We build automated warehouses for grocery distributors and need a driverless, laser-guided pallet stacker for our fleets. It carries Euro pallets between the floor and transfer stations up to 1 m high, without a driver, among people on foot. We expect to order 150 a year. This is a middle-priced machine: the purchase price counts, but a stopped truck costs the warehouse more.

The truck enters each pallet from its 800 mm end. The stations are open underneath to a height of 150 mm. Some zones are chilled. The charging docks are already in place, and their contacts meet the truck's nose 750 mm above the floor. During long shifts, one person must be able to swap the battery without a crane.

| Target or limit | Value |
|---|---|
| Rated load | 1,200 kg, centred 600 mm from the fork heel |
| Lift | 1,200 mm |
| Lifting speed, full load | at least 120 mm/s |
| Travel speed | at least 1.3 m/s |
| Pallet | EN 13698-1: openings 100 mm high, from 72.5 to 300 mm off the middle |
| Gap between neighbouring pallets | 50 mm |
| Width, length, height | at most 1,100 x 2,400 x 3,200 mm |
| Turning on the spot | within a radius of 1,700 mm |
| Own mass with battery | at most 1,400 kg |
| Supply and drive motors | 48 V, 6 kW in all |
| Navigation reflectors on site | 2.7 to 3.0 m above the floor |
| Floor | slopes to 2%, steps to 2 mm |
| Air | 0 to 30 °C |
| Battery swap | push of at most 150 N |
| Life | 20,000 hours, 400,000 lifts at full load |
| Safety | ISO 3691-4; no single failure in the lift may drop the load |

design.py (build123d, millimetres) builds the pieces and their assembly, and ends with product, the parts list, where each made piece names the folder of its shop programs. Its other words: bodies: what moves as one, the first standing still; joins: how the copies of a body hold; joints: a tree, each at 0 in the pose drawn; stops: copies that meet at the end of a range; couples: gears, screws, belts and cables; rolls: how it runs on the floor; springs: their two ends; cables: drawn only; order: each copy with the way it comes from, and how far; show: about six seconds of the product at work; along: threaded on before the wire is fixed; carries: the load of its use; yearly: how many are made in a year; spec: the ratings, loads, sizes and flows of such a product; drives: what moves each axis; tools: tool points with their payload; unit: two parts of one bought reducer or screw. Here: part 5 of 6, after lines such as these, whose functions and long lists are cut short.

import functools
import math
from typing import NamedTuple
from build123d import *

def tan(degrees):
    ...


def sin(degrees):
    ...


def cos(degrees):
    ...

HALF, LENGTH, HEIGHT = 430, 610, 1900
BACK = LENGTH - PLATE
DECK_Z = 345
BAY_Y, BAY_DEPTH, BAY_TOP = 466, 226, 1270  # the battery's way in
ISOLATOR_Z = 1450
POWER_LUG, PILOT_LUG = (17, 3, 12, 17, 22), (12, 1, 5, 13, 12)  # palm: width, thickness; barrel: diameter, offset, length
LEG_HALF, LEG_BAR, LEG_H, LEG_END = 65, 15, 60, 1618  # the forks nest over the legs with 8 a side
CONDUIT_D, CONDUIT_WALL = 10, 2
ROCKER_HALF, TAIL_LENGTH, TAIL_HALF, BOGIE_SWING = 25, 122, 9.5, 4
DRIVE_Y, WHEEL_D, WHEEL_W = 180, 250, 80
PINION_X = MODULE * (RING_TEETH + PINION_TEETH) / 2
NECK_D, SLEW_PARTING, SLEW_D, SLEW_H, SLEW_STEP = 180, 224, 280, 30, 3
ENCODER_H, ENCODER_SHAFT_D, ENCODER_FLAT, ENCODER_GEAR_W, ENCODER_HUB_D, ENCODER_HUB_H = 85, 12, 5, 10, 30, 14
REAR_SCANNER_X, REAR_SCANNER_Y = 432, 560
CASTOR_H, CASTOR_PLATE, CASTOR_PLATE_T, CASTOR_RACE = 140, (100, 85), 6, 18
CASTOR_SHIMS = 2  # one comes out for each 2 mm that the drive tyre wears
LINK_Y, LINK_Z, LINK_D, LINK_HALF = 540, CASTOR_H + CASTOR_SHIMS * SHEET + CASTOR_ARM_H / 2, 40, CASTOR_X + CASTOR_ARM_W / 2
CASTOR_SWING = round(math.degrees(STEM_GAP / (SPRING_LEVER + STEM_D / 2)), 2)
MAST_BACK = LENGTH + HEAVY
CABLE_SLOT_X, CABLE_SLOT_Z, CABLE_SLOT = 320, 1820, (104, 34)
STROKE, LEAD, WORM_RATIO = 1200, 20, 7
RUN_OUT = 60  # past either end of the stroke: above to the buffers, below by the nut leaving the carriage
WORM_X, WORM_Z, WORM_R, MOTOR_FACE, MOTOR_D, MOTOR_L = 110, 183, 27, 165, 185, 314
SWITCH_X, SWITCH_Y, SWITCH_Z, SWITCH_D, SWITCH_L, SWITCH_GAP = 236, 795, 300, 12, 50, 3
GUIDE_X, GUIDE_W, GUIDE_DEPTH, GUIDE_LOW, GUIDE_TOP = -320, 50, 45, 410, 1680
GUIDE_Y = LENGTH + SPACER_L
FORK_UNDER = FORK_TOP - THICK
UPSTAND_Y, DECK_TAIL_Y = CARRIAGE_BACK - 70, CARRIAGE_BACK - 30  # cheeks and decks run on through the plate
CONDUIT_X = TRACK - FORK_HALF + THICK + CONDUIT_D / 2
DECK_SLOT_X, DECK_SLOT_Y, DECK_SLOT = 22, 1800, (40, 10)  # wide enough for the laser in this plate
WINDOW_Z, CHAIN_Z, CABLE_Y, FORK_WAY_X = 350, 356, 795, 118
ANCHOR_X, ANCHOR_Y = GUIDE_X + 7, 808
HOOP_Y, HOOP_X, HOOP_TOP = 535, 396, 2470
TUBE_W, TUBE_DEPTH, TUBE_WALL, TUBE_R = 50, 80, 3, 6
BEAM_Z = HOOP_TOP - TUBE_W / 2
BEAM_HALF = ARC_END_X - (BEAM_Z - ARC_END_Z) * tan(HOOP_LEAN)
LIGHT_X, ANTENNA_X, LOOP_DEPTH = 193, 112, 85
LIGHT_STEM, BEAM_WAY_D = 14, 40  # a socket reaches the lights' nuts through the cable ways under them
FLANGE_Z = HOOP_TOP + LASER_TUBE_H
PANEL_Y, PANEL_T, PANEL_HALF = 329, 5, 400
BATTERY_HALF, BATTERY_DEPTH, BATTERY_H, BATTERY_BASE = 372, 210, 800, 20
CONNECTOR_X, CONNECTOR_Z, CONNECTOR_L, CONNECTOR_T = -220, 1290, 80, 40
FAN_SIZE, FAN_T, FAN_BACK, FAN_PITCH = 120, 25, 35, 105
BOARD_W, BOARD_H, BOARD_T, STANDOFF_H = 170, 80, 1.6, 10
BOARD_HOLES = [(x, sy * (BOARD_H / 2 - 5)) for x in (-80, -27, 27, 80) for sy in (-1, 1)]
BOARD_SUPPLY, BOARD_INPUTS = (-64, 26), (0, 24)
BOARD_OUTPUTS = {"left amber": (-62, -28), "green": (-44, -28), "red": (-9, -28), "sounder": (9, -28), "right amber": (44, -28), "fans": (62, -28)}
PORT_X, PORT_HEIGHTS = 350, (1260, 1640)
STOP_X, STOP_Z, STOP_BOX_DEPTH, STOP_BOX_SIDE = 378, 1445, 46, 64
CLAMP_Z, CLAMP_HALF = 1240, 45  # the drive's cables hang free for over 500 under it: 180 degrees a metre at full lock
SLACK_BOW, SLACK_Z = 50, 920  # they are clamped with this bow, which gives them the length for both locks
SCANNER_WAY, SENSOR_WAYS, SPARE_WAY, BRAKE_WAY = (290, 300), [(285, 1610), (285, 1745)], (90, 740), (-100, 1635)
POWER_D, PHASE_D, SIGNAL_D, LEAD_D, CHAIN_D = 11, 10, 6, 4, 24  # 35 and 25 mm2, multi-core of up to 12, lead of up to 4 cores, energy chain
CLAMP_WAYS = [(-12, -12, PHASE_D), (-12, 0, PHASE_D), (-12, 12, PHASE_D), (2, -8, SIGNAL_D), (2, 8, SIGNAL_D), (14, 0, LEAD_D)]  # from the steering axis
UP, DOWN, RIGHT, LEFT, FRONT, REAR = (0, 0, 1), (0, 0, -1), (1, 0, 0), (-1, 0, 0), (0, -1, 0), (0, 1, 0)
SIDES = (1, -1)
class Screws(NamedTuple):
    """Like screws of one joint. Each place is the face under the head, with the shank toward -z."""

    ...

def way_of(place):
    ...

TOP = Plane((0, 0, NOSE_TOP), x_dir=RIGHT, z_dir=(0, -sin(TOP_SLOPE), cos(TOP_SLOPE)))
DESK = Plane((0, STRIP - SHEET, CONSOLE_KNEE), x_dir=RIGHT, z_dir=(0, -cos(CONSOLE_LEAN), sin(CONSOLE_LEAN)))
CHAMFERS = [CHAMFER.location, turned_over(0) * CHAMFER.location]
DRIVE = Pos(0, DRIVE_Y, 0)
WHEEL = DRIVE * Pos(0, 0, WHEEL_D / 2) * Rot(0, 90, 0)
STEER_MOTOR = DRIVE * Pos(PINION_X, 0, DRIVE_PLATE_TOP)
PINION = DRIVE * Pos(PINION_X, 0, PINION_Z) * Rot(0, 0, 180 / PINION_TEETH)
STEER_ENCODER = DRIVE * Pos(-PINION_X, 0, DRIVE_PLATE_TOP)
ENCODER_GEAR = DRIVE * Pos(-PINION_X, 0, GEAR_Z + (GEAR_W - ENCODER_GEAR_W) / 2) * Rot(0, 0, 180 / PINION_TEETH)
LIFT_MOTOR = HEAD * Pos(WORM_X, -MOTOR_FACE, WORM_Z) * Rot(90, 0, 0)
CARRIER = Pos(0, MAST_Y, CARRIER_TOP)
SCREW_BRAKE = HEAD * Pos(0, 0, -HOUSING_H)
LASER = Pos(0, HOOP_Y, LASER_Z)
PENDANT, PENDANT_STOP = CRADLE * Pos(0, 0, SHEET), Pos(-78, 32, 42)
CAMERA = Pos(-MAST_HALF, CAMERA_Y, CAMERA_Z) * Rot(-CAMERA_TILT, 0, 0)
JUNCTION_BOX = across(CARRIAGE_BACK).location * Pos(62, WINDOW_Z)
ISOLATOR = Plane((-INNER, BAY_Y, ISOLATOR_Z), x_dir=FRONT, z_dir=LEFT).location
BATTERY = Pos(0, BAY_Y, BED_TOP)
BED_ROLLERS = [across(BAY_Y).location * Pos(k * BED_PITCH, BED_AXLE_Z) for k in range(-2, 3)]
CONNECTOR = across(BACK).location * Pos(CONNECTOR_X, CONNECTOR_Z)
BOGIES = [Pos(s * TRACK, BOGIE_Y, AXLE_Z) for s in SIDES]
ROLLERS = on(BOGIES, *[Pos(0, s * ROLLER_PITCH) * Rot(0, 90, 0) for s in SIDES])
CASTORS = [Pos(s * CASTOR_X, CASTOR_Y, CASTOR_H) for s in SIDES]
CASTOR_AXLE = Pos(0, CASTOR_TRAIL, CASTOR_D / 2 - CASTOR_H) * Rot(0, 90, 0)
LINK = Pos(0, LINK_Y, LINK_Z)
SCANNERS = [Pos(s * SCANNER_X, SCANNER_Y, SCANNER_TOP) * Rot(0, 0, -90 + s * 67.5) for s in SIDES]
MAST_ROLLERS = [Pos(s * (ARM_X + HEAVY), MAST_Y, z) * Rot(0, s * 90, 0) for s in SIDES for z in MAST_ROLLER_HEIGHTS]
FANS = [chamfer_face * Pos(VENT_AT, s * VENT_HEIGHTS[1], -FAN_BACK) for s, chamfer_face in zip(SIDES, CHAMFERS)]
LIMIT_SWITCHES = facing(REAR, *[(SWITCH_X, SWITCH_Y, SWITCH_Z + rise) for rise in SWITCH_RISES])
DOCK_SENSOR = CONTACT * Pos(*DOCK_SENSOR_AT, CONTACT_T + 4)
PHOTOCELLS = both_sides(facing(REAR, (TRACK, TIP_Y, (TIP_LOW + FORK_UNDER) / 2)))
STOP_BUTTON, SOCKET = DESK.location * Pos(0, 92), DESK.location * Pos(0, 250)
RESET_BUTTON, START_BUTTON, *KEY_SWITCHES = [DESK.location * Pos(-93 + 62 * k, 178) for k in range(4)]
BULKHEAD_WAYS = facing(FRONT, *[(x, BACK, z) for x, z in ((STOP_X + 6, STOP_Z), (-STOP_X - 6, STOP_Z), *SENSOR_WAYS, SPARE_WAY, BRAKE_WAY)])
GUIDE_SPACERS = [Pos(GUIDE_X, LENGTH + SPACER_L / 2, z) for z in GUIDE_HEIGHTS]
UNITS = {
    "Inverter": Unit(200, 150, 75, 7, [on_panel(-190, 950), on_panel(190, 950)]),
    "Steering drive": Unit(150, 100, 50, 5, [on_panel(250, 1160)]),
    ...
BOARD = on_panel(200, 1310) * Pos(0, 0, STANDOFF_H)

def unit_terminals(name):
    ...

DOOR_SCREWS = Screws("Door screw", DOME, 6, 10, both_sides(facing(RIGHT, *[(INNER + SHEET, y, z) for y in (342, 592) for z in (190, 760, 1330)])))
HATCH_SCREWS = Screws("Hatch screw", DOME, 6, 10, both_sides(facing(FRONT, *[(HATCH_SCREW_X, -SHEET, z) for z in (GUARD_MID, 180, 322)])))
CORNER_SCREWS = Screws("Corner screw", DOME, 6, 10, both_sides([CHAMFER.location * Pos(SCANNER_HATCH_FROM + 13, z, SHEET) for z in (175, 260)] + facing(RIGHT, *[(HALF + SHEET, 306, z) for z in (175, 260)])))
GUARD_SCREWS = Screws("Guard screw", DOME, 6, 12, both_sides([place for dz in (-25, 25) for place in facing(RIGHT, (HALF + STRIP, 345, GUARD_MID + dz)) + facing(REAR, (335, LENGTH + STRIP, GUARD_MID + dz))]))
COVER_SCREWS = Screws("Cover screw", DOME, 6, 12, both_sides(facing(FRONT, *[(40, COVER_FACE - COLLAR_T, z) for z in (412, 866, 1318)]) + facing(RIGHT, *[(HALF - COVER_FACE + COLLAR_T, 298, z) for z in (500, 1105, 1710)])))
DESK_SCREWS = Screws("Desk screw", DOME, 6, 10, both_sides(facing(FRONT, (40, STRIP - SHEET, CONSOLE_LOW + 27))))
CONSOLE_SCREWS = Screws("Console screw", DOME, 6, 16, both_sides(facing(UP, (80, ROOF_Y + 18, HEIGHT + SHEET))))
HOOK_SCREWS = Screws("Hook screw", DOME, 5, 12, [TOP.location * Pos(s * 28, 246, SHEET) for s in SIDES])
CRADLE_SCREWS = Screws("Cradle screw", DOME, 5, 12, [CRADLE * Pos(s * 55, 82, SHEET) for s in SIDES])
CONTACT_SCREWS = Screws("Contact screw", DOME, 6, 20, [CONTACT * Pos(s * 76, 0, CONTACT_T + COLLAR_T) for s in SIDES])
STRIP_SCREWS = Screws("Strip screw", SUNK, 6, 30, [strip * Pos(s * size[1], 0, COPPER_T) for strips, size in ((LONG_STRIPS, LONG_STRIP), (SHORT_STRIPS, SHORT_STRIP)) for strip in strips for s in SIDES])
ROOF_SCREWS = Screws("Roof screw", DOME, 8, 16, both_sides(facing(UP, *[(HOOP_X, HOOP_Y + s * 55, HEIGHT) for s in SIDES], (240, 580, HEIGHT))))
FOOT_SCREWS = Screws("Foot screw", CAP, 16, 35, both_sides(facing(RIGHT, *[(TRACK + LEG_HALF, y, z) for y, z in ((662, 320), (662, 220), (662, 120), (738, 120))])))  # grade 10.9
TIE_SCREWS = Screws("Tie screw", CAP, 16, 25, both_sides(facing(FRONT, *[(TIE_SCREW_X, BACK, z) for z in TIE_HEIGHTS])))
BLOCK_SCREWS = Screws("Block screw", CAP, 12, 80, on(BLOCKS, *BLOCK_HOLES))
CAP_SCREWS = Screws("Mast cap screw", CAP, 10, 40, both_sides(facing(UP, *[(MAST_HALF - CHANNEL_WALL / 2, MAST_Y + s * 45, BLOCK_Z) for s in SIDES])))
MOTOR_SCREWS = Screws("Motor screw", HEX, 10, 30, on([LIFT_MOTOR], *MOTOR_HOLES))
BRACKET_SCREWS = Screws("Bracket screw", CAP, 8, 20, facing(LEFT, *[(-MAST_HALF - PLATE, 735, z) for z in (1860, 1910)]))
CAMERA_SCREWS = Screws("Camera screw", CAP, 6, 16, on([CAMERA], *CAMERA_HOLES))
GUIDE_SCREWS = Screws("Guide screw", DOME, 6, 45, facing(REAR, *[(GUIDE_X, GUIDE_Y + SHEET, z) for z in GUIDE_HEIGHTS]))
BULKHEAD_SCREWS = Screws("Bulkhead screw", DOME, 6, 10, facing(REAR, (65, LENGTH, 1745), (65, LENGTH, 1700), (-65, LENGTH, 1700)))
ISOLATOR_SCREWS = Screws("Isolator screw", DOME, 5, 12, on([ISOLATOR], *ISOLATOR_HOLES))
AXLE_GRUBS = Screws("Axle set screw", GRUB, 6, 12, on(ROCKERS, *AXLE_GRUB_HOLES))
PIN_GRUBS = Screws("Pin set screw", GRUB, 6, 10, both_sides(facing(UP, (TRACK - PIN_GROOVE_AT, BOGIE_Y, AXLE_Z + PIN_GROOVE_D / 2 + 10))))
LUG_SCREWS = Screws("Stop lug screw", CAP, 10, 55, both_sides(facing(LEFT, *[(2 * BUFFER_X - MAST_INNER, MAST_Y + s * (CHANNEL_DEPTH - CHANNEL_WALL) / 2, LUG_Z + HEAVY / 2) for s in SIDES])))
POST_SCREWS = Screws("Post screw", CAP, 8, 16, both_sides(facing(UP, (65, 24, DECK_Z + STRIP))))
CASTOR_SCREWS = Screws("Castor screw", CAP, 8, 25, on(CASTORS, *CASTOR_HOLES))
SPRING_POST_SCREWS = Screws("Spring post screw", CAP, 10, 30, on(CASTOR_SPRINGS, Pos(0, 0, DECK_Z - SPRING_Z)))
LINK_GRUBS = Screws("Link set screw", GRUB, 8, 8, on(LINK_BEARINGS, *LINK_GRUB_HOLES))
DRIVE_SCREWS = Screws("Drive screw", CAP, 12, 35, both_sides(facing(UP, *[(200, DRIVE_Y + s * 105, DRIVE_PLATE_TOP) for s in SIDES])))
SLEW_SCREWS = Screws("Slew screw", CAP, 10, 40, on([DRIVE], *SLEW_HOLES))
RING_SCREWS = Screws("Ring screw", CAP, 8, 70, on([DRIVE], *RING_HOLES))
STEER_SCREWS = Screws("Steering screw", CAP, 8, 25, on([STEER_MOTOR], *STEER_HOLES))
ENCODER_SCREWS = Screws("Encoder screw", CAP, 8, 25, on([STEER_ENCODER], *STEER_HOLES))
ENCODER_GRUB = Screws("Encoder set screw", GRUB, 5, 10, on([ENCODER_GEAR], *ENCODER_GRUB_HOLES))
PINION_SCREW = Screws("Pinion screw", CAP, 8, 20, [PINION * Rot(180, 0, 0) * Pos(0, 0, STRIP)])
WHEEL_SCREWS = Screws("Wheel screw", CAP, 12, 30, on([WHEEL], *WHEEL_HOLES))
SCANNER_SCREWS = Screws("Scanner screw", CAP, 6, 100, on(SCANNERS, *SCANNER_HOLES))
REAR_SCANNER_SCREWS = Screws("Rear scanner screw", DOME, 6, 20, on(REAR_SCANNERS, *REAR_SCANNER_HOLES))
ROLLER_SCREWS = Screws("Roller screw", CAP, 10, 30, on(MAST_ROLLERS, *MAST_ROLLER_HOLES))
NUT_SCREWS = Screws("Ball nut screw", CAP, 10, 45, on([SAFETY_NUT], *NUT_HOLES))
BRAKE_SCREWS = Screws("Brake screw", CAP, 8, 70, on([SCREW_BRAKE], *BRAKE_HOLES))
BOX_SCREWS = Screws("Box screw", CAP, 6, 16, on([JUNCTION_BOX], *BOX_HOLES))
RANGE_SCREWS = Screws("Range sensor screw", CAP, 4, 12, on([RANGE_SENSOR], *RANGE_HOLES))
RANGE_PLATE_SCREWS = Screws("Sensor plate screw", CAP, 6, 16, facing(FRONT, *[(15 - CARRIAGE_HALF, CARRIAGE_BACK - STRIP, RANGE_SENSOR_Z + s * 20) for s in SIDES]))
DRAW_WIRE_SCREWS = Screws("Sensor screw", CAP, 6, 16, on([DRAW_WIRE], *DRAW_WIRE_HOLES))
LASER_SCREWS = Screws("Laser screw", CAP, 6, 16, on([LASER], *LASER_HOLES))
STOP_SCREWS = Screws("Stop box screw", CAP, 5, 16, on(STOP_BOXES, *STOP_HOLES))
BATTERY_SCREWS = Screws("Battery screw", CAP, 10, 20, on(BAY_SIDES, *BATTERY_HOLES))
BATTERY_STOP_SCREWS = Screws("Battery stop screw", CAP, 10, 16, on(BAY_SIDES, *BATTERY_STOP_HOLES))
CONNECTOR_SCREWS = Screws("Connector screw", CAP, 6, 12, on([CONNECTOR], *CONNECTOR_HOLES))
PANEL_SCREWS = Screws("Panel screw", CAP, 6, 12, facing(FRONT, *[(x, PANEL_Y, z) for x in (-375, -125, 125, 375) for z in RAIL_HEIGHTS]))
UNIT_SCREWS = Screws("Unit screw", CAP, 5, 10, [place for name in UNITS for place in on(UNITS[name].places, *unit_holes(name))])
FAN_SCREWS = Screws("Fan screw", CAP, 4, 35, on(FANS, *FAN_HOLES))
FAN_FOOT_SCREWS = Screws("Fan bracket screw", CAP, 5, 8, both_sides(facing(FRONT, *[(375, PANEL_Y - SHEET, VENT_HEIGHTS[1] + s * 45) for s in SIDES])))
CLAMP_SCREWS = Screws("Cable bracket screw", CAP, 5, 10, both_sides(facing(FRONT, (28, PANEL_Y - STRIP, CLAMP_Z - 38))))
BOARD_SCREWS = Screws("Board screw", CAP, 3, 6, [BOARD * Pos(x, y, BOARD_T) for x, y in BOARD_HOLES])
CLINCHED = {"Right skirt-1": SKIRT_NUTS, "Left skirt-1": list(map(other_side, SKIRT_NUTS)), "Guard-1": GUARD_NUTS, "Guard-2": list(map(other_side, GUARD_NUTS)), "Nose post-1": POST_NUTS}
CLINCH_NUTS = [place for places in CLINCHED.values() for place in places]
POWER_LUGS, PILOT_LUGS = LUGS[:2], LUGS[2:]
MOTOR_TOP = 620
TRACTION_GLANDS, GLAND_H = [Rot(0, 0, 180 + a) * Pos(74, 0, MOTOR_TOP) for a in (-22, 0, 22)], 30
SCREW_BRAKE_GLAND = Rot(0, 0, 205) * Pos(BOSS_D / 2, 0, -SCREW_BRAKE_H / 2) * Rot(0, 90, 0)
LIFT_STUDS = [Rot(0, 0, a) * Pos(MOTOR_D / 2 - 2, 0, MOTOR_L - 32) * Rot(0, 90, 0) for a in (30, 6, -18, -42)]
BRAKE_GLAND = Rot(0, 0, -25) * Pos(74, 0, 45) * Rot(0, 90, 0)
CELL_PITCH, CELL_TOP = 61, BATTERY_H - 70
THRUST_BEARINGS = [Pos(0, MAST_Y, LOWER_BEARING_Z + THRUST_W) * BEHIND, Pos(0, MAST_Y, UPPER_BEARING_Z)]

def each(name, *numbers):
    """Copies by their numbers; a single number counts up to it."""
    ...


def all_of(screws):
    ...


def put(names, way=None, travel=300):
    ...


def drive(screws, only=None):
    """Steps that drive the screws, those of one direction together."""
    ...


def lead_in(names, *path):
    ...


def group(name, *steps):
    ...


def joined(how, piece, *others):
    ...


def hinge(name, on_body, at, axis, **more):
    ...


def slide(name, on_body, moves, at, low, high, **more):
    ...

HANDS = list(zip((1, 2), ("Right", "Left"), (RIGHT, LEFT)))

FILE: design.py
BODIES = {
    "frame": [],
    "steering": ["Slewing inner ring-1", "Ring gear disc-1", *all_of(RING_SCREWS), "Gear case-1", "Traction motor-1", "Traction brake-1", "Traction encoder-1"],
    "traction": ["Wheel hub-1", "Wheel centre-1", "Tyre-1", *all_of(WHEEL_SCREWS)],
    "pinion": ["Steering shaft-1", "Steering pinion-1", "Pinion key-1", "Pinion washer-1", "Pinion screw-1"],
    "encoder": ["Encoder shaft-1", "Encoder gear-1", "Encoder set screw-1"],
    "nut": ["Ball nut-1", "Safety nut-1", *all_of(NUT_SCREWS), "Nut carrier-1", "Seat inner ring-1", *each("Guide pin", 2)],
    "carriage": ["Carriage plate-1", *each("Carriage arm", 2), "Nut bridge-1", "Chain anchor-1", "Wire arm-1", *each("Fork deck", 2), *each("Right fork cheek", 2), *each("Left fork cheek", 2), *each("Fork tip", 2),
                 *each("Fork skid", 2), *each("Fork conduit", 2), "Switch flag-1", *each("Bridge grommet", 2), "Carriage grommet-1", *each("Sensor nut", 1, 2, 7), "Seat outer ring-1", "Lift-off switch-1",
                 "Sensor plate-1", *all_of(RANGE_PLATE_SCREWS), "Range sensor-1", *all_of(RANGE_SCREWS),
                 *each("Photocell", 2), "Pallet sensor-1", "Junction box-1", *all_of(BOX_SCREWS), *each("Mast roller stud", 4), *all_of(ROLLER_SCREWS)],
    "lift screw": ["Ball screw-1", *each("Thrust bearing cone", 2), "Lock nut-1", "Screw key-1", "Worm wheel-1", "Brake key-1", "Brake hub-1"],
    "lift rotor": ["Lift rotor-1", "Motor key-1", "Worm-1"],
    **{f"mast roller {k}": [f"Mast roller-{k}"] for k in range(1, 5)},
    **{f"bogie {k}": [copy for name in ("Rocker", "Rocker bush", "Roller axle") for copy in each(name, 2 * k - 1, 2 * k)]
       + [copy for name in ("Roller bearing inner", "Support washer", "Axle set screw") for copy in each(name, *range(4 * k - 3, 4 * k + 1))] for k in (1, 2)},
    **{f"load roller {k}": [f"Load roller-{k}", *each("Roller bearing outer", 2 * k - 1, 2 * k)] for k in range(1, 5)},
    "castor link": ["Link bar-1", *each("Link bearing ring", 2), *all_of(LINK_GRUBS), *each("Castor arm", 2), *each("Link pin", 4), *each("Castor shim", 2 * CASTOR_SHIMS), *each("Castor plate", 2), *all_of(CASTOR_SCREWS)],
    **{f"castor {k}": [f"Castor fork-{k}"] for k in (1, 2)},
    **{f"castor wheel {k}": [f"Castor wheel-{k}"] for k in (1, 2)},
    **{f"battery roller {k}": [f"Battery roller-{k}"] for k, _ in enumerate(BED_ROLLERS, 1)},
}

JOINTS = [
    hinge("steering", "frame", DRIVE * Pos(0, 0, DECK_Z - SLEW_H / 2), UP, range=[-90, 90]),
    hinge("traction", "steering", WHEEL, RIGHT),
    hinge("pinion", "frame", PINION, UP),
    hinge("encoder", "frame", ENCODER_GEAR, UP),
    slide("lift", "frame", "nut", CARRIER, 0, STROKE + RUN_OUT),
    slide("lift-off", "nut", "carriage", CARRIER, 0, RUN_OUT, holds_by="load"),  # the screw can't press the forks down
    hinge("lift screw", "frame", THRUST_BEARINGS[1], UP),
    hinge("lift rotor", "frame", LIFT_MOTOR, FRONT),
    *[hinge(f"mast roller {k}", "carriage", place * Pos(0, 0, 27), RIGHT) for k, place in enumerate(MAST_ROLLERS, 1)],
    *[hinge(f"bogie {k}", "frame", place, RIGHT, range=[-BOGIE_SWING, BOGIE_SWING], holds_by="load") for k, place in enumerate(BOGIES, 1)],  # the floor sets their angle
    *[hinge(f"load roller {k}", f"bogie {(k + 1) // 2}", place, RIGHT) for k, place in enumerate(ROLLERS, 1)],
    hinge("castor link", "frame", LINK, LEFT, range=[-CASTOR_SWING, CASTOR_SWING], holds_by="load"),  # the floor sets its angle against the springs
    *[hinge(f"castor {k}", "castor link", place * Pos(0, 0, -CASTOR_RACE), UP) for k, place in enumerate(CASTORS, 1)],
    *[hinge(f"castor wheel {k}", f"castor {k}", place * CASTOR_AXLE, RIGHT) for k, place in enumerate(CASTORS, 1)],
    *[hinge(f"battery roller {k}", "frame", place, REAR) for k, place in enumerate(BED_ROLLERS, 1)],
]

CLINCH_COPIES = {sheet: [f"Clinch nut-{k}" for k, nut in enumerate(CLINCH_NUTS, 1) if any(nut is place for place in places)] for sheet, places in CLINCHED.items()}

# All welds are MAG fillets, made in jigs before the powder coat. Fork decks and cheeks run unbroken through the carriage plate,
# and the welds beside the cheeks end 30 above their lower edge, where the bending stress is highest.
# The fillet across each fork's heel has a leg of 10, and its toe is ground smooth, round the deck's edges too.
JOINS = [
    *joined("weld", "Bulkhead-1", "Floor plate-1", "Deck-1", "Top plate-1", "Right side frame-1", "Left side frame-1", *each("Web", 2), *each("Outer leg bar", 2), *each("Inner leg bar", 2), *each("Lifting eye", 2)),
    *joined("weld", "Floor plate-1", *each("Web", 2), *each("Guard", 2)),
    *joined("weld", "Deck-1", *each("Web", 2), "Right side frame-1", "Left side frame-1", "Right skirt-1", "Left skirt-1", *each("Battery rail", 2)),
    *[join for _, hand, _ in HANDS for join in joined("weld", f"{hand} side frame-1", "Top plate-1", *each("Panel rail", 2))],
    *[join for k in (1, 2) for bar in ("Outer", "Inner") for join in joined("weld", f"{bar} leg bar-{k}", f"Leg plate-{k}", f"Leg plate-{k + 2}", f"Leg end-{k}")],
    *[join for _, hand, _ in HANDS for join in joined("weld", f"{hand} upright-1", "Lower tie-1", "Middle tie-1", "Top tie-1")],
    *joined("weld", "Carriage plate-1", *each("Carriage arm", 2), "Nut bridge-1", "Chain anchor-1", "Wire arm-1", *each("Fork deck", 2), *each("Right fork cheek", 2), *each("Left fork cheek", 2)),
    *joined("weld", "Carriage plate-1", "Switch flag-1"),
    *joined("weld", "Nut bridge-1", *each("Carriage arm", 2), "Left fork cheek-1", "Right fork cheek-2"),
    *joined("weld", "Right upright-1", *each("Switch tab", 2)),
    *[join for k in (1, 2) for join in joined("weld", f"Fork deck-{k}", f"Right fork cheek-{k}", f"Left fork cheek-{k}", f"Fork tip-{k}", f"Fork skid-{k}", f"Fork conduit-{k}", f"Carriage arm-{k}")],
    *[[f"Door hook-{k}", f"Side door-{k}", "weld"] for k in (1, 2)],
    *joined("weld", "Roof-1", *each("Hoop post", 2), *each("Hoop gusset", 4)),
    *[join for k in (1, 2) for join in joined("weld", f"Hoop post-{k}", "Hoop beam-1", *each("Hoop gusset", 2 * k - 1, 2 * k))],
    *joined("weld", "Laser post-1", "Hoop beam-1", "Laser flange-1"),
    *[[f"Rocker bush-{k}", f"Rocker-{k}", "press"] for k in range(1, 5)],
    *[[f"Roller bearing {ring}-{k}", f"{seat}-{(k + 1) // 2}", "press"] for k in range(1, 9) for ring, seat in (("inner", "Roller axle"), ("outer", "Load roller"))],
    *joined("press", "Thrust housing-1", *each("Trunnion", 2), *each("Thrust bearing cup", 2), "Shaft seal-1"),
    *[[f"Link pin-{k}", f"Castor arm-{(k + 1) // 2}", "press"] for k in range(1, 5)],
    *[[f"Trunnion bush-{k}", f"Trunnion block-{k}", "press"] for k in (1, 2)],
    *joined("press", "Nut bridge-1", "Seat outer ring-1"),
    *joined("rests", "Seat inner ring-1", "Nut carrier-1"),
    *[join for k, _ in enumerate(BED_ROLLERS, 1) for join in joined("rests", f"Battery roller spindle-{k}", *each("Battery rail", 2))],
    *joined("press", "Deck-1", *each("Dowel", 2)),
    *[join for sheet, nuts in CLINCH_COPIES.items() for join in joined("press", sheet, *nuts)],
    *[join for k, hand, _ in HANDS for join in joined("snap", f"{hand} cover-1", *each("Handle", 2 * k - 1, 2 * k)) + joined("glue", f"{hand} cover-1", f"Filter ring-{k}")],
    *joined("snap", "Electrical panel-1", *each("Port grommet", 4)),
    *joined("snap", "Deck-1", *each("Deck grommet", 2)),
    *joined("snap", "Bulkhead-1", *each("Bulkhead grommet", len(BULKHEAD_WAYS))),
    *joined("snap", "Nut bridge-1", *each("Bridge grommet", 2)),
    *joined("snap", "Carriage arm-2", "Carriage grommet-1"),
    *joined("snap", "Top tie-1", *each("Slot grommet", 2)),
    *joined("snap", "Top plate-1", *each("Roof grommet", 2)),
    *joined("snap", "Hoop beam-1", *each("Beam grommet", 2), "Post grommet-1"),
    *joined("snap", "Cable bracket-1", "Cable clamp-1"),
    *joined("magnet", "Pendant-1", "Pendant cradle-1"),
]


def with_nuts(sheet):
    return group(f"{sheet} with nuts", put(sheet), *drive(Screws("Clinch nut", "CLINCH", 6, 5, CLINCH_NUTS), CLINCH_COPIES[sheet]))


def strip_steps(k, strip):
    screws, nuts = (each(name, 2 * k - 1, 2 * k) for name in ("Strip screw", "Strip nut"))
    return [group(f"strip {k}", put(strip), *drive(STRIP_SCREWS, screws), put(nuts, REAR, 25)), put(f"@strip {k}", FRONT, 40)]


def leg_steps(k, way):
    inward = [-v for v in way]
    return [group(f"leg {k}", put(f"Outer leg bar-{k}"), put([f"Leg plate-{k}", f"Leg plate-{k + 2}", f"Leg end-{k}"], inward), put(f"Inner leg bar-{k}", inward)), put(f"@leg {k}", REAR)]


def roller_group(k):
    steps = [put(f"Roller axle-{k}"), put(f"Load roller-{k}", RIGHT, 100)]
    for n, way in ((2 * k - 1, RIGHT), (2 * k, LEFT)):
        steps += [put([f"Roller bearing inner-{n}", f"Roller bearing outer-{n}"], way, 40), put(f"Support washer-{n}", way, 30)]
    return group(f"roller {k}", *steps)


def bogie_steps(k, way):
    a, b = 2 * k - 1, 2 * k
    return [
        roller_group(a), roller_group(b),
        group(f"rocker {a}", put(f"Rocker-{a}"), put(f"Rocker bush-{a}", RIGHT, 20)),
        group(f"rocker {b}", put(f"Rocker-{b}"), put(f"Rocker bush-{b}", LEFT, 20)),
        group(f"tandem {k}", put(f"@rocker {a}"), put(f"@roller {a}", LEFT, 40), put(f"@roller {b}", LEFT, 40), put(f"@rocker {b}", LEFT, 40), *drive(AXLE_GRUBS, each("Axle set screw", *range(4 * k - 3, 4 * k + 1)))),
        lead_in([f"@tandem {k}"], (0, 18, 0), (0, 0, 120)),
        put(f"Bogie pin-{k}", way, 2 * LEG_HALF + 5),
    ]


def castor_steps(k, way):
    """The spring is caught between arm and post on the bench; the arm then goes in from below, and the bearing through the floor's window."""
    return [
        group(f"castor arm {k}", put(f"Castor arm-{k}"), put(f"Castor spring-{k}", UP, 20), put(f"Spring post-{k}", UP, 120), put(f"Droop stop-{k}", DOWN, 90),
              *[put(f"Castor shim-{n}", DOWN, 20) for n in (2 * k, 2 * k - 1)], put([f"Castor {name}-{k}" for name in ("plate", "fork", "wheel")], DOWN, 20),
              *drive(CASTOR_SCREWS, each("Castor screw", *range(4 * k - 3, 4 * k + 1)))),
        put(f"@castor arm {k}", DOWN, 340),
        *[lead_in(copies, (-110 * way[0], 0, 0), (0, -75, 0), (0, 0, -300)) for copies in ([f"Link bearing-{k}", f"Link bearing ring-{k}"], each("Link bearing screw", 2 * k - 1, 2 * k))],
    ]


def fork_steps(k):
    return [group(f"fork {k}", put(f"Fork deck-{k}"), put([f"Right fork cheek-{k}", f"Left fork cheek-{k}"], DOWN), put([f"Fork tip-{k}", f"Fork skid-{k}", f"Fork conduit-{k}"], DOWN)), put(f"@fork {k}", DOWN, 520)]


def switch_steps(k):
    return [group(f"switch {k}", put(f"Limit switch-{k}"), put(f"Sensor nut-{2 * k + 1}", REAR, 30)), put(f"@switch {k}", FRONT, 30), put(f"Sensor nut-{2 * k + 2}", REAR, 20)]


def cover_steps(k, hand):
    way = way_of(CHAMFERS[k - 1])
    steps = [put(f"{hand} cover-1"), put(each("Handle", 2 * k - 1, 2 * k), way, 40), put(f"Filter ring-{k}", -way, 500), put(f"Filter mat-{k}", -way, 500)]
    if hand == "Left":
        steps += [put("Pendant cradle-1", TOP.z_dir), *drive(CRADLE_SCREWS), put(each("Cradle washer", 2), -TOP.z_dir, 20), put(each("Cradle nut", 2), -TOP.z_dir, 20)]
    return [group(f"{hand} cover", *steps), put(f"@{hand} cover", (way.X / 10, -1, 0), 500)]


def fan_steps(k):
    way, (screws, nuts) = way_of(FANS[k - 1]), (each(name, *range(4 * k - 3, 4 * k + 1)) for name in ("Fan screw", "Fan nut"))
    return [group(f"fan {k}", put(f"Fan bracket-{k}"), put(f"Fan-{k}", way), *drive(FAN_SCREWS, screws), put(nuts, -way, 20)), put(f"@fan {k}", FRONT)]


def door_steps(k, way):
    return [group(f"door {k}", put(f"Side door-{k}"), put(f"Door hook-{k}", [-v for v in way], 30)), lead_in([f"@door {k}"], (0, 0, 15), (300 * way[0], 0, 0))]


# Every screw has a locking patch, or a lock nut.
ORDER = [
    # Chassis
    put("Floor plate-1"), put("Bulkhead-1", REAR), put(each("Web", 2), UP), put("Deck-1", FRONT, 700), put(each("Battery rail", 2), UP),
    *[put(f"{hand} side frame-1", way) for _, hand, way in HANDS], put("Top plate-1", UP), put(each("Panel rail", 2), FRONT), put(each("Lifting eye", 2), REAR),
    *[step for k, hand, _ in HANDS for sheet in (f"{hand} skirt-1", f"Guard-{k}") for step in (with_nuts(sheet), put(f"@{sheet} with nuts", way_of(CHAMFERS[k - 1])))],
    *[step for k, _, way in HANDS for step in leg_steps(k, way)],
    # Wheels
    *[step for k, _, way in HANDS for step in bogie_steps(k, way)], *drive(PIN_GRUBS), put(each("Buffer", 2), UP, 30),
    *[step for k, _, way in HANDS for step in castor_steps(k, way)], *drive(SPRING_POST_SCREWS),
    put("Link bar-1", RIGHT, 2 * LINK_HALF + 100), put(each("Link pin", 4), DOWN, 200), *[lead_in([f"Link set screw-{k}"], (0, -60, 0), (-60 * way[0], 0, 0), (0, 0, -300)) for k, _, way in HANDS],
    # Safety scanners
    put(each("Deck grommet", 2), UP, 30), put(each("Roof grommet", 2), DOWN, 30),
    *[group(f"scanner {k}", put([f"Scanner-{k}", f"Scanner optics-{k}", f"Scanner lamp-{k}"]), put(each("Scanner pillar", 3 * k - 2, 3 * k - 1, 3 * k), UP, 20)) for k in (1, 2)],
    put("@scanner 1", DOWN, 340), put("@scanner 2", DOWN, 340), *drive(SCANNER_SCREWS),
    # Drive unit
    group("steering gear", put(["Steering reducer-1", "Steering motor-1", "Steering shaft-1"]), put("Drive plate-1", DOWN, 120), *drive(STEER_SCREWS)),
    group("drive unit", put(["Gear case-1", "Traction motor-1", "Traction brake-1", "Traction encoder-1", "Wheel hub-1"]),
          put("Ring gear disc-1", UP, 450), put(["Slewing inner ring-1", "Slewing outer ring-1"], UP, 450), *drive(RING_SCREWS),
          put("@steering gear", UP, 450), *drive(SLEW_SCREWS), put("Pinion key-1", Plane(PINION).x_dir, 60), put("Steering pinion-1", DOWN), put("Pinion washer-1", DOWN), *drive(PINION_SCREW),
          put(["Steering encoder-1", "Encoder shaft-1"], UP, 100), *drive(ENCODER_SCREWS), put("Encoder gear-1", DOWN), *drive(ENCODER_GRUB),
          put(["Wheel centre-1", "Tyre-1"], RIGHT), *drive(WHEEL_SCREWS)),
    put(each("Dowel", 2), UP, 40), lead_in(["@drive unit"], (0, 0, 365), (0, -400, 0)), *drive(DRIVE_SCREWS),
    # Mast
    group("mast", put("Middle tie-1"), put(["Right upright-1", "Left upright-1"], REAR), put(["Lower tie-1", "Top tie-1"], FRONT), put(each("Switch tab", 2), REAR), *switch_steps(1), *switch_steps(2)),
    put("@mast", UP, 1900), put(each("Mast shim", 2), UP, 340), lead_in(all_of(TIE_SCREWS), (0, -80, 0), (0, 0, 1600)), *drive(FOOT_SCREWS),
    # Carriage and lift drive
    group("carriage", put("Carriage plate-1"), *fork_steps(1), *fork_steps(2), put("Nut bridge-1", FRONT), put(each("Carriage arm", 2), FRONT), put(["Chain anchor-1", "Wire arm-1", "Switch flag-1"], FRONT),
          put("Seat outer ring-1", DOWN), put(each("Bridge grommet", 2), UP, 35), put("Carriage grommet-1", LEFT, 30), put([*each("Photocell", 2), "Pallet sensor-1"], REAR, 50), put(each("Sensor nut", 2), FRONT, 45),
          put("Lift-off switch-1", UP, 50), put("Sensor nut-7", UP, 20), put("Junction box-1", FRONT), *drive(BOX_SCREWS),
          put("Sensor plate-1", FRONT, 40), *drive(RANGE_PLATE_SCREWS), put("Range sensor-1", REAR, 40), *drive(RANGE_SCREWS),
          *[put([f"Mast roller stud-{k}", f"Mast roller-{k}"], way_of(place), 40) for k, place in enumerate(MAST_ROLLERS, 1)], *drive(ROLLER_SCREWS)),

    *[group(f"block {k}", put(f"Trunnion block-{k}"), put(f"Trunnion bush-{k}", way, 45), put(f"Mast cap-{k}", DOWN, 30), *drive(BLOCK_SCREWS, each("Block screw", 2 * k - 1, 2 * k))) for k, _, way in HANDS],
    # Cups and seal are pressed into the housing on the bench, and the seal traps the lower cone. The brake is released while the head slides onto the screw.
    group("head", put("Thrust housing-1"), put("Thrust bearing cup-2", UP, 40), put("Thrust bearing cup-1", DOWN, 50), put("Thrust bearing cone-1", DOWN, 50), put("Shaft seal-1", DOWN, 30),
          put(["Screw brake-1", "Brake hub-1"], DOWN, 30), *drive(BRAKE_SCREWS), *[step for k, _, way in HANDS for step in (put(f"Trunnion-{k}", way, 65), put(f"@block {k}", way, 60))]),
    group("lift unit", put(["Ball screw-1", "Ball nut-1", "Safety nut-1"]), put("Nut carrier-1", UP, 2100), *drive(NUT_SCREWS), put("Seat inner ring-1", UP, 2100), put("@carriage", UP, 2250), put(each("Guide pin", 2), UP, 125),
          put("Brake key-1", RIGHT, 30), put("@head", UP, 450),
          put("Thrust bearing cone-2", UP), put("Lock nut-1", UP), put("Screw key-1", RIGHT, 30)),
    put("@lift unit", UP, 2000), *drive(CAP_SCREWS), put(each("Stop lug", 2), REAR), *drive(LUG_SCREWS), put(each("Buffer", 3, 4), DOWN, 30),
    put(each("Bulkhead grommet", len(BULKHEAD_WAYS)), FRONT, 30), put(each("Slot grommet", 2), REAR, 40), *drive(BULKHEAD_SCREWS),
    put(["Gearbox-1", "Worm wheel-1", "Worm-1"], UP), *[lead_in(each("Gearbox screw", 2 * k - 1, 2 * k), (0, 0, 40), (0, s * 200, 0)) for k, s in enumerate(SIDES, 1)], put(["Lubricator-1", "Lubricator cap-1"], UP, 30),
    # Sensors on the mast and the bulkhead
    group("camera", put("Camera bracket-1"), put("Load camera-1", RIGHT), *drive(CAMERA_SCREWS)), put("@camera", LEFT), *drive(BRACKET_SCREWS),
    put(each("Guide spacer", len(GUIDE_SPACERS)), REAR), put(["Height sensor-1", "Chain guide-1"], REAR, 300), *drive(DRAW_WIRE_SCREWS), *drive(GUIDE_SCREWS),
    *[put([f"Stop box-{k}", f"Side stop button-{k}"], REAR) for k in (1, 2)], *drive(STOP_SCREWS), put("Isolator-1", LEFT), *drive(ISOLATOR_SCREWS),
    *[step for k, _, way in HANDS for step in (put(f"Rear scanner-{k}", way), put(f"Scanner guard-{k}", (way[0], 1, 0), 100))], *drive(REAR_SCANNER_SCREWS), *drive(GUARD_SCREWS),
    # Electrics
    put(["Battery socket-1", "Battery plug-1"], FRONT, 700), *drive(CONNECTOR_SCREWS),
    *[lead_in([f"Battery roller spindle-{k}", f"Battery roller-{k}"], (0, 0, 100), (900, 0, 0)) for k, _ in enumerate(BED_ROLLERS, 1)],
    put("Battery stop-2", LEFT, 100), *drive(BATTERY_STOP_SCREWS, each("Battery stop screw", 3, 4)), put(["Battery tray-1", "Battery cells-1"], RIGHT, 900),
    put("Battery stop-1", RIGHT, 100), *drive(BATTERY_STOP_SCREWS, each("Battery stop screw", 2)), *drive(BATTERY_SCREWS),
    group("panel", put("Electrical panel-1"), put(each("Port grommet", 4), FRONT, 20), put([copy for name, unit in UNITS.items() for copy in each(name, len(unit.places))], FRONT), *drive(UNIT_SCREWS),
          put(each("Standoff", len(BOARD_HOLES)), FRONT, 20), put("Interface board-1", FRONT), *drive(BOARD_SCREWS), *fan_steps(1), *fan_steps(2), *drive(FAN_FOOT_SCREWS),
          put("Cable bracket-1", FRONT), *drive(CLAMP_SCREWS), put("Cable clamp-1", UP, 20)),
    lead_in(["@panel"], (0, -10, 0), (0, 0, 1200)), put(all_of(PANEL_SCREWS), FRONT, 400),
    # Lift motor
    group("lift motor", put(["Lift motor-1", "Lift rotor-1", "Lift brake-1"]), put("Motor key-1", RIGHT, 100)), put("@lift motor", FRONT), *drive(MOTOR_SCREWS),
    # Hoop
    group("laser", put("Levelling plate-1"), put(["Laser housing-1", "Laser back-1", "Laser head-1"], UP), *drive(LASER_SCREWS)),
    group("hoop", put("Roof-1"), put(each("Hoop post", 2), UP), put("Hoop beam-1", UP), put(each("Hoop gusset", 1, 3), REAR), put(each("Hoop gusset", 2, 4), FRONT), put("Laser post-1", UP), put("Laser flange-1", UP), put("Post grommet-1", UP, 150),
          *[step for k in (1, 2, 3) for step in (group(f"stud {k}", put(f"Level stud-{k}"), put(f"Level nut-{k + 3}", UP, 50), put(f"Level nut-{k + 6}", UP, 30)), put(f"@stud {k}", UP, 30))],
          put(each("Level nut", 3), DOWN, 20), put("@laser", UP), put(each("Level nut", 10, 11, 12), UP, 20),
          *[put([f"{name}-{k}" for name in ("Light base", "Green light", "Amber light", "Red light", "Sounder")], UP) for k in (1, 2)],
          put(each("Antenna", 2), UP, 68), put(each("Light nut", 2), DOWN, 70), put(each("Antenna nut", 2) + each("Beam grommet", 2), DOWN, 20)),
    lead_in(["@hoop"], (0, 0, 40), (0, -700, 0)), *[lead_in(each("Roof screw", 3 * k - 2, 3 * k - 1), (0, 0, 25), (100 * way[0], 0, 0)) for k, _, way in HANDS], *drive(ROOF_SCREWS, each("Roof screw", 3, 6)),
    # Console and covers
    with_nuts("Nose post-1"), lead_in(["@Nose post-1 with nuts"], (0, 0, 10), (0, -300, 0)), *drive(POST_SCREWS),
    group("docking sensor", put("Docking sensor-1"), put("Sensor nut-8", FRONT, 20)), put("@docking sensor", FRONT, 50), put("Sensor nut-9", REAR, 40),
    group("contacts", put("Contact block-1"), *[step for k, strip in enumerate(each("Long contact strip", 2) + each("Short contact strip", 2), 1) for step in strip_steps(k, strip)],
          put(each("Strip washer", 8), REAR, 20), put(each("Strip nut", *range(9, 17)), REAR, 20), put(each("Cable lug", 2) + each("Pilot lug", 2), REAR, 20), put(each("Strip nut", *range(17, 21)), REAR, 20)),
    put("@contacts", FRONT), put(each("Contact collar", 2), FRONT, 20), *drive(CONTACT_SCREWS),
    group("console", put("Console-1"), put("Stop legend-1", DESK.z_dir), put(["Stop button-1", "Reset button-1", "Start button-1", *each("Key switch", 2), "Pendant socket-1"], DESK.z_dir),
          put(each("Button nut", 6), -DESK.z_dir, 60), put("Cable hook-1", TOP.z_dir), *drive(HOOK_SCREWS), put(each("Hook nut", 2), -TOP.z_dir, 20)),
    put("@console", FRONT, 500), *drive(DESK_SCREWS), *drive(CONSOLE_SCREWS),
    *[step for k, hand, _ in HANDS for step in cover_steps(k, hand)], *drive(COVER_SCREWS._replace(name="Cover collar")), *drive(COVER_SCREWS), put(["Pendant-1", "Pendant screen-1", "Pendant stop-1"], TOP.z_dir, 100),
    *[step for k, _, way in HANDS for step in door_steps(k, way)], *drive(DOOR_SCREWS), put(["Nose hatch-1", "Guard hatch-1"], FRONT), *drive(HATCH_SCREWS),
    *[put(f"{hand} scanner hatch-1", way_of(CHAMFERS[k - 1])) for k, hand, _ in HANDS], *drive(CORNER_SCREWS),
]


# ---- Cables
RED, BLUE, DARK, VIOLET, GREEN = "#b3261e rubber", "#27489c rubber", "black rubber", "#7a4f9a rubber", "#2f7d4f rubber"
BEHIND_PANEL, RISER_X, RISER_Y, RISER_TOP = PANEL_Y + 80, 396, 300, 1365


def cable(d, finish, *way, bend=None):
    """A cable along the corners of its way, each rounded. A body's name among the corners hands the cable on to that body."""
    body, corners = "frame", []
    for item in way:
        if isinstance(item, str):
            body = item
        else:
            corners.append((body, item.position if isinstance(item, Location) else Vector(item)))
    legs = [b - a for (_, a), (_, b) in zip(corners, corners[1:])]
    room = [leg.length / 2 if 0 < k < len(legs) - 1 else leg.length - 1 for k, leg in enumerate(legs)]
    points = [(*corners[0], legs[0])]
    for k, (body, corner) in enumerate(corners[1:-1]):
        run = min((bend or 4 * d) * tan(legs[k].get_angle(legs[k + 1]) / 2), room[k], room[k + 1])
        for leg, sign in ((legs[k], -1), (legs[k + 1], 1)):
            point = corner + leg.normalized() * sign * run
            if (point - points[-1][1]).length > 0.5:
                points.append((body, point, leg))
    points.append((*corners[-1], legs[-1]))
    return {"d": d, "finish": finish, "through": [[body, [round(v, 1) for v in point], [round(v, 3) for v in leg.normalized()]] for body, point, leg in points]}


def terminal(name, number, copy=0):
    return (UNITS[name].places[copy] * unit_terminals(name)[number] * Pos(0, 0, 10)).position


def plug(spot):
    return (BOARD * Pos(*spot, BOARD_T + 6)).position


def out(end, lane):
    """From a terminal straight forward, into the plane y = lane."""
    return [end, (end.X, lane, end.Z)]


def patch(d, finish, start, end, lane):
    return cable(d, finish, *out(start, lane), *reversed(out(end, lane)))


def ported(end, lane, side, height, place):
    """From a terminal through one of the panel's four ports, at one of eight places round it, or at the ninth in its middle."""
    r = 18 if place < 8 else 0
    x, z = side * (PORT_X + r * cos(45 * place)), PORT_HEIGHTS[height] + r * sin(45 * place)
    return [*out(end, lane), (x, lane, z), (x, BEHIND_PANEL, z)]


def up_the_hoop(side, dy, dz=0):
    y = HOOP_Y + dy
    return [(side * (HOOP_X - 5), y, 1760), (side * (HOOP_X - 5), y, HEIGHT + 300), (side * (BEAM_HALF - 2), y, BEAM_Z + dz)]


def into_the_light(side, dy):
    return [(side * LIGHT_X, HOOP_Y + dy, z) for z in (BEAM_Z - 8, HOOP_TOP - LIGHT_STEM)]


def under_the_beam(side):
    """Out of the beam under a light, and in a loop up to the antenna."""
    y, under = HOOP_Y - 10, HOOP_TOP - TUBE_W
    return [(side * LIGHT_X, y, BEAM_Z), (side * LIGHT_X, y, under - LOOP_DEPTH), (side * ANTENNA_X, HOOP_Y, under - LOOP_DEPTH), (side * ANTENNA_X, HOOP_Y, under - 12)]


def through_the_slot(x, behind):
    return [(x, BACK - 70, CABLE_SLOT_Z), (x, MAST_BACK + behind, CABLE_SLOT_Z)]


def down_to_the_deck(end, lane, side, dy):
    x, y = side * SCANNER_WAY[0], SCANNER_WAY[1] + dy
    return [*out(end, lane), (end.X, lane, RISER_TOP + dy), (side * RISER_X, RISER_Y + dy, RISER_TOP + dy), (side * RISER_X, RISER_Y + dy, 640), (x, y, 440), (x, y, 290)]


def to_the_drive(end, way, place):
    """To the clamp over the steering axis, and from there in a slack bow down to the drive unit."""
    (dx, dy, _), spot, top = CLAMP_WAYS[way], (DRIVE * place).position, CLAMP_Z + 55
    over = [(end.X, DRIVE_Y + dy, top), (dx, DRIVE_Y + dy, top)] if end.Z < top else [(dx, DRIVE_Y + dy, end.Z)]
    return [*out(end, DRIVE_Y + dy), *over, (dx, DRIVE_Y + dy, CLAMP_Z - 50), "steering", (dx, DRIVE_Y + dy - SLACK_BOW, SLACK_Z), (spot.X, spot.Y, 800), spot]


def to_the_lift_motor(end, lane, place, x, socket):
    return [*ported(end, lane, 1, 0, place), (x, BEHIND_PANEL + 60, 1500), *through_the_slot(x, 60), (x, MAST_BACK + 60, 1975), (x - 62, 470, 2110 + (x - 290) / 2), socket * Pos(0, 0, 55), socket]


def to_the_mast(end, lane, place, way):
    x, z = SENSOR_WAYS[way]
    return [*ported(end, lane, 1, 1, place), (x, BACK - 70, z), (x, MAST_BACK + 35, z)]


def down_the_chain(dx):
    """From the bulkhead's left slot through the energy chain to the junction box."""
    x = GUIDE_X + dx
    return [*through_the_slot(x, 35), (x, CHAIN_Y, GUIDE_TOP + 10), "carriage", (x, CHAIN_Y, CHAIN_LOW), (ANCHOR_X + dx, ANCHOR_Y, CHAIN_LOW), (ANCHOR_X + dx, ANCHOR_Y, 420), (-250, CABLE_Y + dx, 420),
            *[(run, CABLE_Y + dx, WINDOW_Z + 3) for run in (-215, -110)], gland(0) * Pos(0, 0, 40), gland(0)]


def to_the_desk(end, lane, fitting):
    return [*out(end, lane), fitting * Pos(0, 0, -85), fitting * Pos(0, 0, -51)]


def into_the_switch(k):
    tail = LIMIT_SWITCHES[k] * Pos(0, 0, -SWITCH_L)
    return [tail * Pos(0, 0, -22), tail]


def from_the_strip(lug, size, end, lane):
    barrel = (lug * Pos(size[3], 0, size[1])).position
    return [barrel, (barrel.X, lane, barrel.Z), *reversed(out(end, lane))]


def under_the_fork(side):
    x, z, cell = side * CONDUIT_X, FORK_UNDER - CONDUIT_D / 2, PHOTOCELLS[(1 - side) // 2]
    return [(side * FORK_WAY_X, CABLE_Y, 245), (x, DECK_TAIL_Y - 20, 150), (x, DECK_TAIL_Y - 20, z), (x, DECK_SLOT_Y + 20, z), cell * Pos(0, 0, -110), cell * Pos(0, 0, -45)]


def safety(name):
    return terminal("Safety controller", SAFETY_TERMINALS.index(name))


def computer(number):
    return terminal("Vehicle computer", number)


def contactor(copy, number):
    return terminal("Contactor", number, copy)


def gland(k):
    return JUNCTION_BOX * Pos(-79, 24 * k, 0) * Rot(0, -90, 0)


SAFETY_TERMINALS = ("supply", "left scanner", "left rear scanner", "right scanner", "right rear scanner", "drives", "contactor 1", "contactor 2", "precharge", "charging", "steering angle", "wheel speed", "brakes",
                    "left stop", "lift-off", "console stop", "reset", "pendant", "mode key", "lower limit", "upper limit", "height", "right stop", "spare", "board", "computer")
TRACTION, LIFT = ([terminal("Inverter", k, copy) for k in range(7)] for copy in (0, 1))  # plus, minus, bus, encoder, U, V, W
STEERING = [terminal("Steering drive", k) for k in range(5)]  # plus, minus, bus, motor, encoder
BRAKES = [terminal("Brake module", k) for k in range(5)]  # supply, control and read-back, traction brake, lift brake, screw brake
FUSE, CONVERTER, FUSED, RADIO = ([terminal(name, k) for k in range(UNITS[name].terminals)] for name in ("Main fuse", "Converter", "Fuse block", "Radio"))
PRE_FUSE, PRE_RELAY, RESISTOR = ([terminal(name, k) for k in range(UNITS[name].terminals)] for name in ("Precharge fuse", "Precharge relay", "Precharge resistor"))
BATTERY_FEED, DOCK_FEED = ([terminal("Converter fuse", k, copy) for k in (0, 1)] for copy in (0, 1))
DIODES = [terminal("Supply diodes", k) for k in range(3)]  # from the battery, out, from the dock
GUARD = [terminal("Battery guard", k) for k in range(5)]  # minus, out, key, warning, in
POLES = [BATTERY * Pos(s * 5 * CELL_PITCH, BATTERY_DEPTH / 4 - 2, CELL_TOP + 14) for s in SIDES]  # minus, plus
PLUG_ENDS, SOCKET_ENDS = ([CONNECTOR * Pos(s * 16, y, CONNECTOR_T / 2) for s in SIDES] for y in (-CONNECTOR_L, CONNECTOR_L))
CHAIN_Y, CHAIN_LOW = GUIDE_Y + 19, 200
CHAIN = [(GUIDE_X, CHAIN_Y, GUIDE_TOP), "carriage", (GUIDE_X, CHAIN_Y, CHAIN_LOW), (ANCHOR_X, ANCHOR_Y, CHAIN_LOW), (ANCHOR_X, ANCHOR_Y, CHAIN_Z + 6)]
COILS = [TOP.location * Pos(10 - 132 * sin(a), 180 - 120 * cos(a), 8 + a / 30) for a in range(30, 720, 60)]

# Rails
#   48 V: the battery (160 Ah), its connector, the isolator, a 200 A fuse and two contactors in series feed both inverters (60 and 75 A, each
#         130 A peak; 35 mm2) and, through a 40 A fuse, the steering drive (10 A, 30 A peak; 6 mm2). Before the second contactor closes, the safety
#         controller closes the precharge relay for one second, and the drives charge through a 2 A time-lag fuse and the 10 ohm resistor (5 A peak).
#         The relay is open at all other times and is read back, so either contactor alone isolates. Neither pole is joined to the frame.
#         The charging contactor (60 A) and the converter's feed lie ahead of the two contactors. That feed runs through a 15 A fuse, a diode and the
#         battery guard, which the main key switches and which cuts off by itself at 44 V (2 mA are left). A second 15 A fuse and diode bring the
#         charging strip to the guard, so that a dock wakes a flat truck; the diode keeps the strip dead.
#   24 V: the converter (14 A) feeds four fuses: safety controller (2.5 of 4 A), vehicle computer (3.6 of 6 A), each with its sensors, brake module
#         (3.5 of 6 A) and interface board (0.8 of 4 A).
# Traction motor, encoder: left inverter, three phases and a multi-core, torsion cable from the clamp over the steering axis.
# Lift motor, encoder: right inverter, three phases and a multi-core, through the right slot of the bulkhead.
# Steering motor, encoder: steering drive, two multi-cores. Stack lights, inside the hoop: left amber J3, green J4, red J5, sounders J6, right amber J7,
#   each with a switch of its own on the board, so that the ambers show the way of a turn. Fans: board J8.
# Traction, lift and screw brake: brake module, which breaks plus and minus of each coil with a switch of its own, reads both back, and quenches at 47 V.
# Four stop buttons (one on the pendant), four scanners, mode key, the pendant's enabling switch: two-channel inputs of the safety controller. It
#   closes the brakes, takes torque off all three drives over their bus cable, drops both contactors and reads their mirror contacts. The reset button ends that stop.
# The traction encoder's second plug, the encoder on the steering ring and the height sensor give it speed, angle and height, by which it switches the scanners' fields.
# By the same three it holds the sideways acceleration under 1 m/s2, and the speed to 0.3 m/s while the forks are over 300 high.
# It closes the screw brake whenever the lift stands, and at once if the height sensor sees the carriage sink unbidden or over 180 mm/s.
# Its lower limit switch slows the lift to a creep, its upper one bars lifting, and its lift-off switch bars lowering once the forks have landed.
# Navigation laser, camera, the battery guard's warning, start button, pendant display, docking sensor, charging pilots, radio: vehicle computer, with 24 V in the same cable.
CABLES = [
    # 48 V
    *[cable(POWER_D, finish, pole, pole * Pos(0, 0, 42), end * Pos(0, -43), end) for finish, pole, end in zip((BLUE, RED), POLES, PLUG_ENDS)],
    cable(POWER_D, RED, SOCKET_ENDS[1], SOCKET_ENDS[1] * Pos(0, ISOLATOR_Z - CONNECTOR_Z - CONNECTOR_L), ISOLATOR * Pos(-20, 0, -100), ISOLATOR * Pos(-20, 0, -45)),
    cable(POWER_D, RED, *ported(FUSE[0], 225, -1, 0, 4), ISOLATOR * Pos(20, 0, -110), ISOLATOR * Pos(20, 0, -45)),
    patch(POWER_D, RED, FUSE[1], contactor(0, 0), 200),
    patch(POWER_D, RED, contactor(0, 2), contactor(1, 0), 204),
    patch(LEAD_D, RED, contactor(1, 0), PRE_FUSE[0], 222),
    patch(LEAD_D, RED, PRE_FUSE[1], PRE_RELAY[0], 260),
    patch(LEAD_D, RED, PRE_RELAY[2], RESISTOR[0], 260),
    patch(LEAD_D, RED, RESISTOR[1], contactor(1, 2), 222),
    patch(POWER_D, RED, contactor(1, 2), TRACTION[0], 150),
    patch(POWER_D, RED, contactor(1, 2), LIFT[0], 136),
    cable(POWER_D, BLUE, *ported(LIFT[1], 120, 1, 0, 4), (100, BAY_Y, 1400), SOCKET_ENDS[0] * Pos(0, 70), SOCKET_ENDS[0]),
    cable(POWER_D, BLUE, *out(LIFT[1], 208), (LIFT[1].X - 40, 208, 1040), *[(s * 40, 250, 1040) for s in SIDES], (TRACTION[1].X + 40, 208, 1040), *reversed(out(TRACTION[1], 208))),
    patch(SIGNAL_D, RED, LIFT[0], terminal("Steering fuse", 0), 220),
    patch(SIGNAL_D, RED, terminal("Steering fuse", 1), STEERING[0], 235),
    patch(SIGNAL_D, BLUE, LIFT[1], STEERING[1], 220),
    patch(LEAD_D, RED, FUSE[1], BATTERY_FEED[0], 255),
    patch(LEAD_D, RED, BATTERY_FEED[1], DIODES[0], 256),
    patch(LEAD_D, RED, DIODES[1], GUARD[4], 252),
    patch(LEAD_D, RED, GUARD[1], CONVERTER[1], 250),
    patch(LEAD_D, BLUE, TRACTION[1], CONVERTER[0], 218),
    patch(LEAD_D, BLUE, CONVERTER[0], GUARD[0], 250),
    # Charging
    cable(POWER_D, RED, *from_the_strip(POWER_LUGS[0], POWER_LUG, contactor(2, 2), 70)),
    cable(POWER_D, RED, *out(contactor(2, 0), 120), (0, 120, 1190), (-170, 120, 1190), *reversed(out(FUSE[1], 120))),
    patch(LEAD_D, RED, contactor(2, 2), DOCK_FEED[1], 222),
    cable(LEAD_D, RED, *out(DOCK_FEED[0], 256), (DOCK_FEED[0].X - 20, 256, CLAMP_Z + 25), *reversed(out(DIODES[2], 256))),
    cable(POWER_D, BLUE, *from_the_strip(POWER_LUGS[1], POWER_LUG, TRACTION[1], 70)),
    *[cable(3, DARK, *from_the_strip(lug, PILOT_LUG, computer(k), 48)) for k, lug in enumerate(PILOT_LUGS)],
    cable(LEAD_D, DARK, DOCK_SENSOR * Pos(0, 0, -SWITCH_L), DOCK_SENSOR * Pos(0, 0, -SWITCH_L - 18), *reversed(out(computer(6), 58))),
    # Traction and steering
    *[cable(PHASE_D, DARK, *to_the_drive(TRACTION[4 + k], k, place * Pos(0, 0, GLAND_H))) for k, place in enumerate(reversed(TRACTION_GLANDS))],
    *[cable(SIGNAL_D, GREEN, *to_the_drive(end, way, Pos(0, y, MOTOR_TOP + 106))) for end, way, y in ((TRACTION[3], 3, -10), (safety("wheel speed"), 4, 10))],
    cable(LEAD_D, DARK, *to_the_drive(BRAKES[2], 5, Pos(46, 0, MOTOR_TOP + 60))),
    *[cable(SIGNAL_D, finish, *out(STEERING[3 + k], 140), STEER_MOTOR * Pos(8 * k - 4, 0, 340), STEER_MOTOR * Pos(8 * k - 4, 0, 265)) for k, finish in enumerate((DARK, GREEN))],
    cable(SIGNAL_D, VIOLET, *out(safety("steering angle"), 100), (-PINION_X, 100, 800), STEER_ENCODER * Pos(0, 0, 200), STEER_ENCODER * Pos(0, 0, ENCODER_H)),
    # Lift
    *[cable(PHASE_D, DARK, *to_the_lift_motor(LIFT[4 + k], 195 - 14 * k, 5 + k, 290 + 14 * k, LIFT_MOTOR * LIFT_STUDS[3 - k] * Pos(0, 0, 22))) for k in range(3)],
    cable(SIGNAL_D, VIOLET, *to_the_lift_motor(LIFT[3], 208, 0, 332, LIFT_MOTOR * LIFT_STUDS[0] * Pos(0, 0, 22))),
    cable(LEAD_D, DARK, *to_the_lift_motor(BRAKES[3], 235, 2, 342, LIFT_MOTOR * Pos(0, 0, MOTOR_L) * BRAKE_GLAND * Pos(0, 0, 16))),
    cable(LEAD_D, DARK, *ported(BRAKES[4], 240, -1, 0, 0), *[(BRAKE_WAY[0], y, BRAKE_WAY[1]) for y in (BACK - 70, MAST_BACK + 28)], *[SCREW_BRAKE * SCREW_BRAKE_GLAND * Pos(0, 0, run) for run in (40, 16)]),
    # 24 V and control
    patch(SIGNAL_D, DARK, CONVERTER[2], FUSED[0], 246),
    *[patch(SIGNAL_D, DARK, FUSED[k], end, lane) for k, (end, lane) in enumerate(((safety("supply"), 226), (computer(2), 212), (BRAKES[0], 244), (plug(BOARD_SUPPLY), 232)), 1)],
    patch(SIGNAL_D, DARK, safety("brakes"), BRAKES[1], 226),
    patch(SIGNAL_D, DARK, safety("board"), plug(BOARD_INPUTS), 222),
    patch(SIGNAL_D, GREEN, safety("computer"), computer(7), 228),
    patch(SIGNAL_D, GREEN, computer(10), RADIO[0], 232),
    *[patch(SIGNAL_D, DARK, safety(f"contactor {k + 1}"), contactor(k, 1), 218) for k in (0, 1)],
    patch(LEAD_D, DARK, safety("precharge"), PRE_RELAY[1], 212),
    patch(LEAD_D, DARK, GUARD[3], computer(4), 236),
    cable(SIGNAL_D, DARK, *out(safety("charging"), 218), (contactor(2, 1).X, 218, CLAMP_Z + 30), *reversed(out(contactor(2, 1), 218))),
    patch(SIGNAL_D, VIOLET, safety("drives"), TRACTION[2], 138),
    cable(SIGNAL_D, VIOLET, *out(TRACTION[2], 220), (TRACTION[2].X + 30, 220, 1060), (LIFT[2].X - 30, 220, 1060), *reversed(out(LIFT[2], 220))),
    patch(SIGNAL_D, VIOLET, LIFT[2], STEERING[2], 205),
    *[cable(LEAD_D, DARK, *out(plug(BOARD_OUTPUTS["fans"]), 206), (fan.X, fan.Y + 40, RISER_TOP - 25), (fan.X, fan.Y, RISER_TOP - 10), fan - (0, 0, FAN_SIZE / 2)) for fan in ((place * Pos(0, 0, 12)).position for place in FANS)],
    # Scanners, stop buttons and console
    *[cable(SIGNAL_D, DARK, *down_to_the_deck(safety(f"{hand} scanner"), 156, s, -8), scanner * Pos(0, 0, 37), scanner * Pos(0, 0, 10)) for hand, s, scanner in zip(("right", "left"), SIDES, SCANNERS)],
    *[cable(SIGNAL_D, DARK, *down_to_the_deck(safety(f"{hand} rear scanner"), 148, s, 8), (s * 262, SCANNER_WAY[1] + 8, 252), (s * 262, BACK - 16, 252), (s * 262, BACK - 16, 70), (s * 350, REAR_SCANNER_Y, 70), (s * (REAR_SCANNER_X - 34), REAR_SCANNER_Y, 70)) for hand, s in zip(("right", "left"), SIDES)],
    *[cable(SIGNAL_D, DARK, *ported(safety(f"{hand} stop"), 212, s, 1, 7), (s * (STOP_X + 6), BACK - 50, 1540), (s * (STOP_X + 6), BACK - 50, STOP_Z), (s * (STOP_X + 6), LENGTH, STOP_Z)) for hand, s in zip(("right", "left"), SIDES)],
    *[cable(SIGNAL_D, DARK, *to_the_desk(end, 185, fitting)) for end, fitting in ((safety("console stop"), STOP_BUTTON), (safety("pendant"), SOCKET), (computer(8), SOCKET), (safety("mode key"), KEY_SWITCHES[0]))],
    *[cable(LEAD_D, DARK, *to_the_desk(end, 185, fitting)) for end, fitting in ((safety("reset"), RESET_BUTTON), (computer(3), START_BUTTON), (GUARD[2], KEY_SWITCHES[1]))],
    cable(SIGNAL_D, DARK, SOCKET * Pos(0, 0, 45), SOCKET * Pos(0, 0, 85), *COILS, TOP.location * Pos(-200, 85, 16), PENDANT * Pos(-165, -105, 16), PENDANT * Pos(-165, 0, 21), PENDANT * Pos(-101, 0, 21), bend=100),
    # Hoop
    *[cable(LEAD_D, DARK, *ported(plug(BOARD_OUTPUTS[name]), 160 + 6 * k, s, 1, place), *up_the_hoop(s, 4.2 * (k - 1.5)), *into_the_light(s, 4.2 * (k - 1.5)))
      for hand, s in zip(("right", "left"), SIDES) for k, (name, place) in enumerate((("green", 3), (f"{hand} amber", 1), ("red", 2), ("sounder", 8)))],
    *[cable(SIGNAL_D, DARK, *ported(RADIO[k], 245, s, 1, 4), *up_the_hoop(s, -20), *under_the_beam(s), bend=36) for k, s in zip((2, 1), SIDES)],
    cable(SIGNAL_D, GREEN, *ported(computer(11), 200, -1, 1, 5), *up_the_hoop(-1, 20), (-70, HOOP_Y + 20, BEAM_Z), (0, HOOP_Y, BEAM_Z), (0, HOOP_Y, FLANGE_Z + 22), *[LASER * Pos(x, -20, z) for x, z in ((-108, -20), (-108, 22), (-77.5, 22))]),
    # Mast and carriage
    cable(SIGNAL_D, VIOLET, *ported(computer(12), 190, -1, 1, 6), *through_the_slot(-290, 50), (-262, MAST_BACK + 30, 2080), CAMERA * Pos(15, -70, -40), CAMERA * Pos(15, -32, -40)),
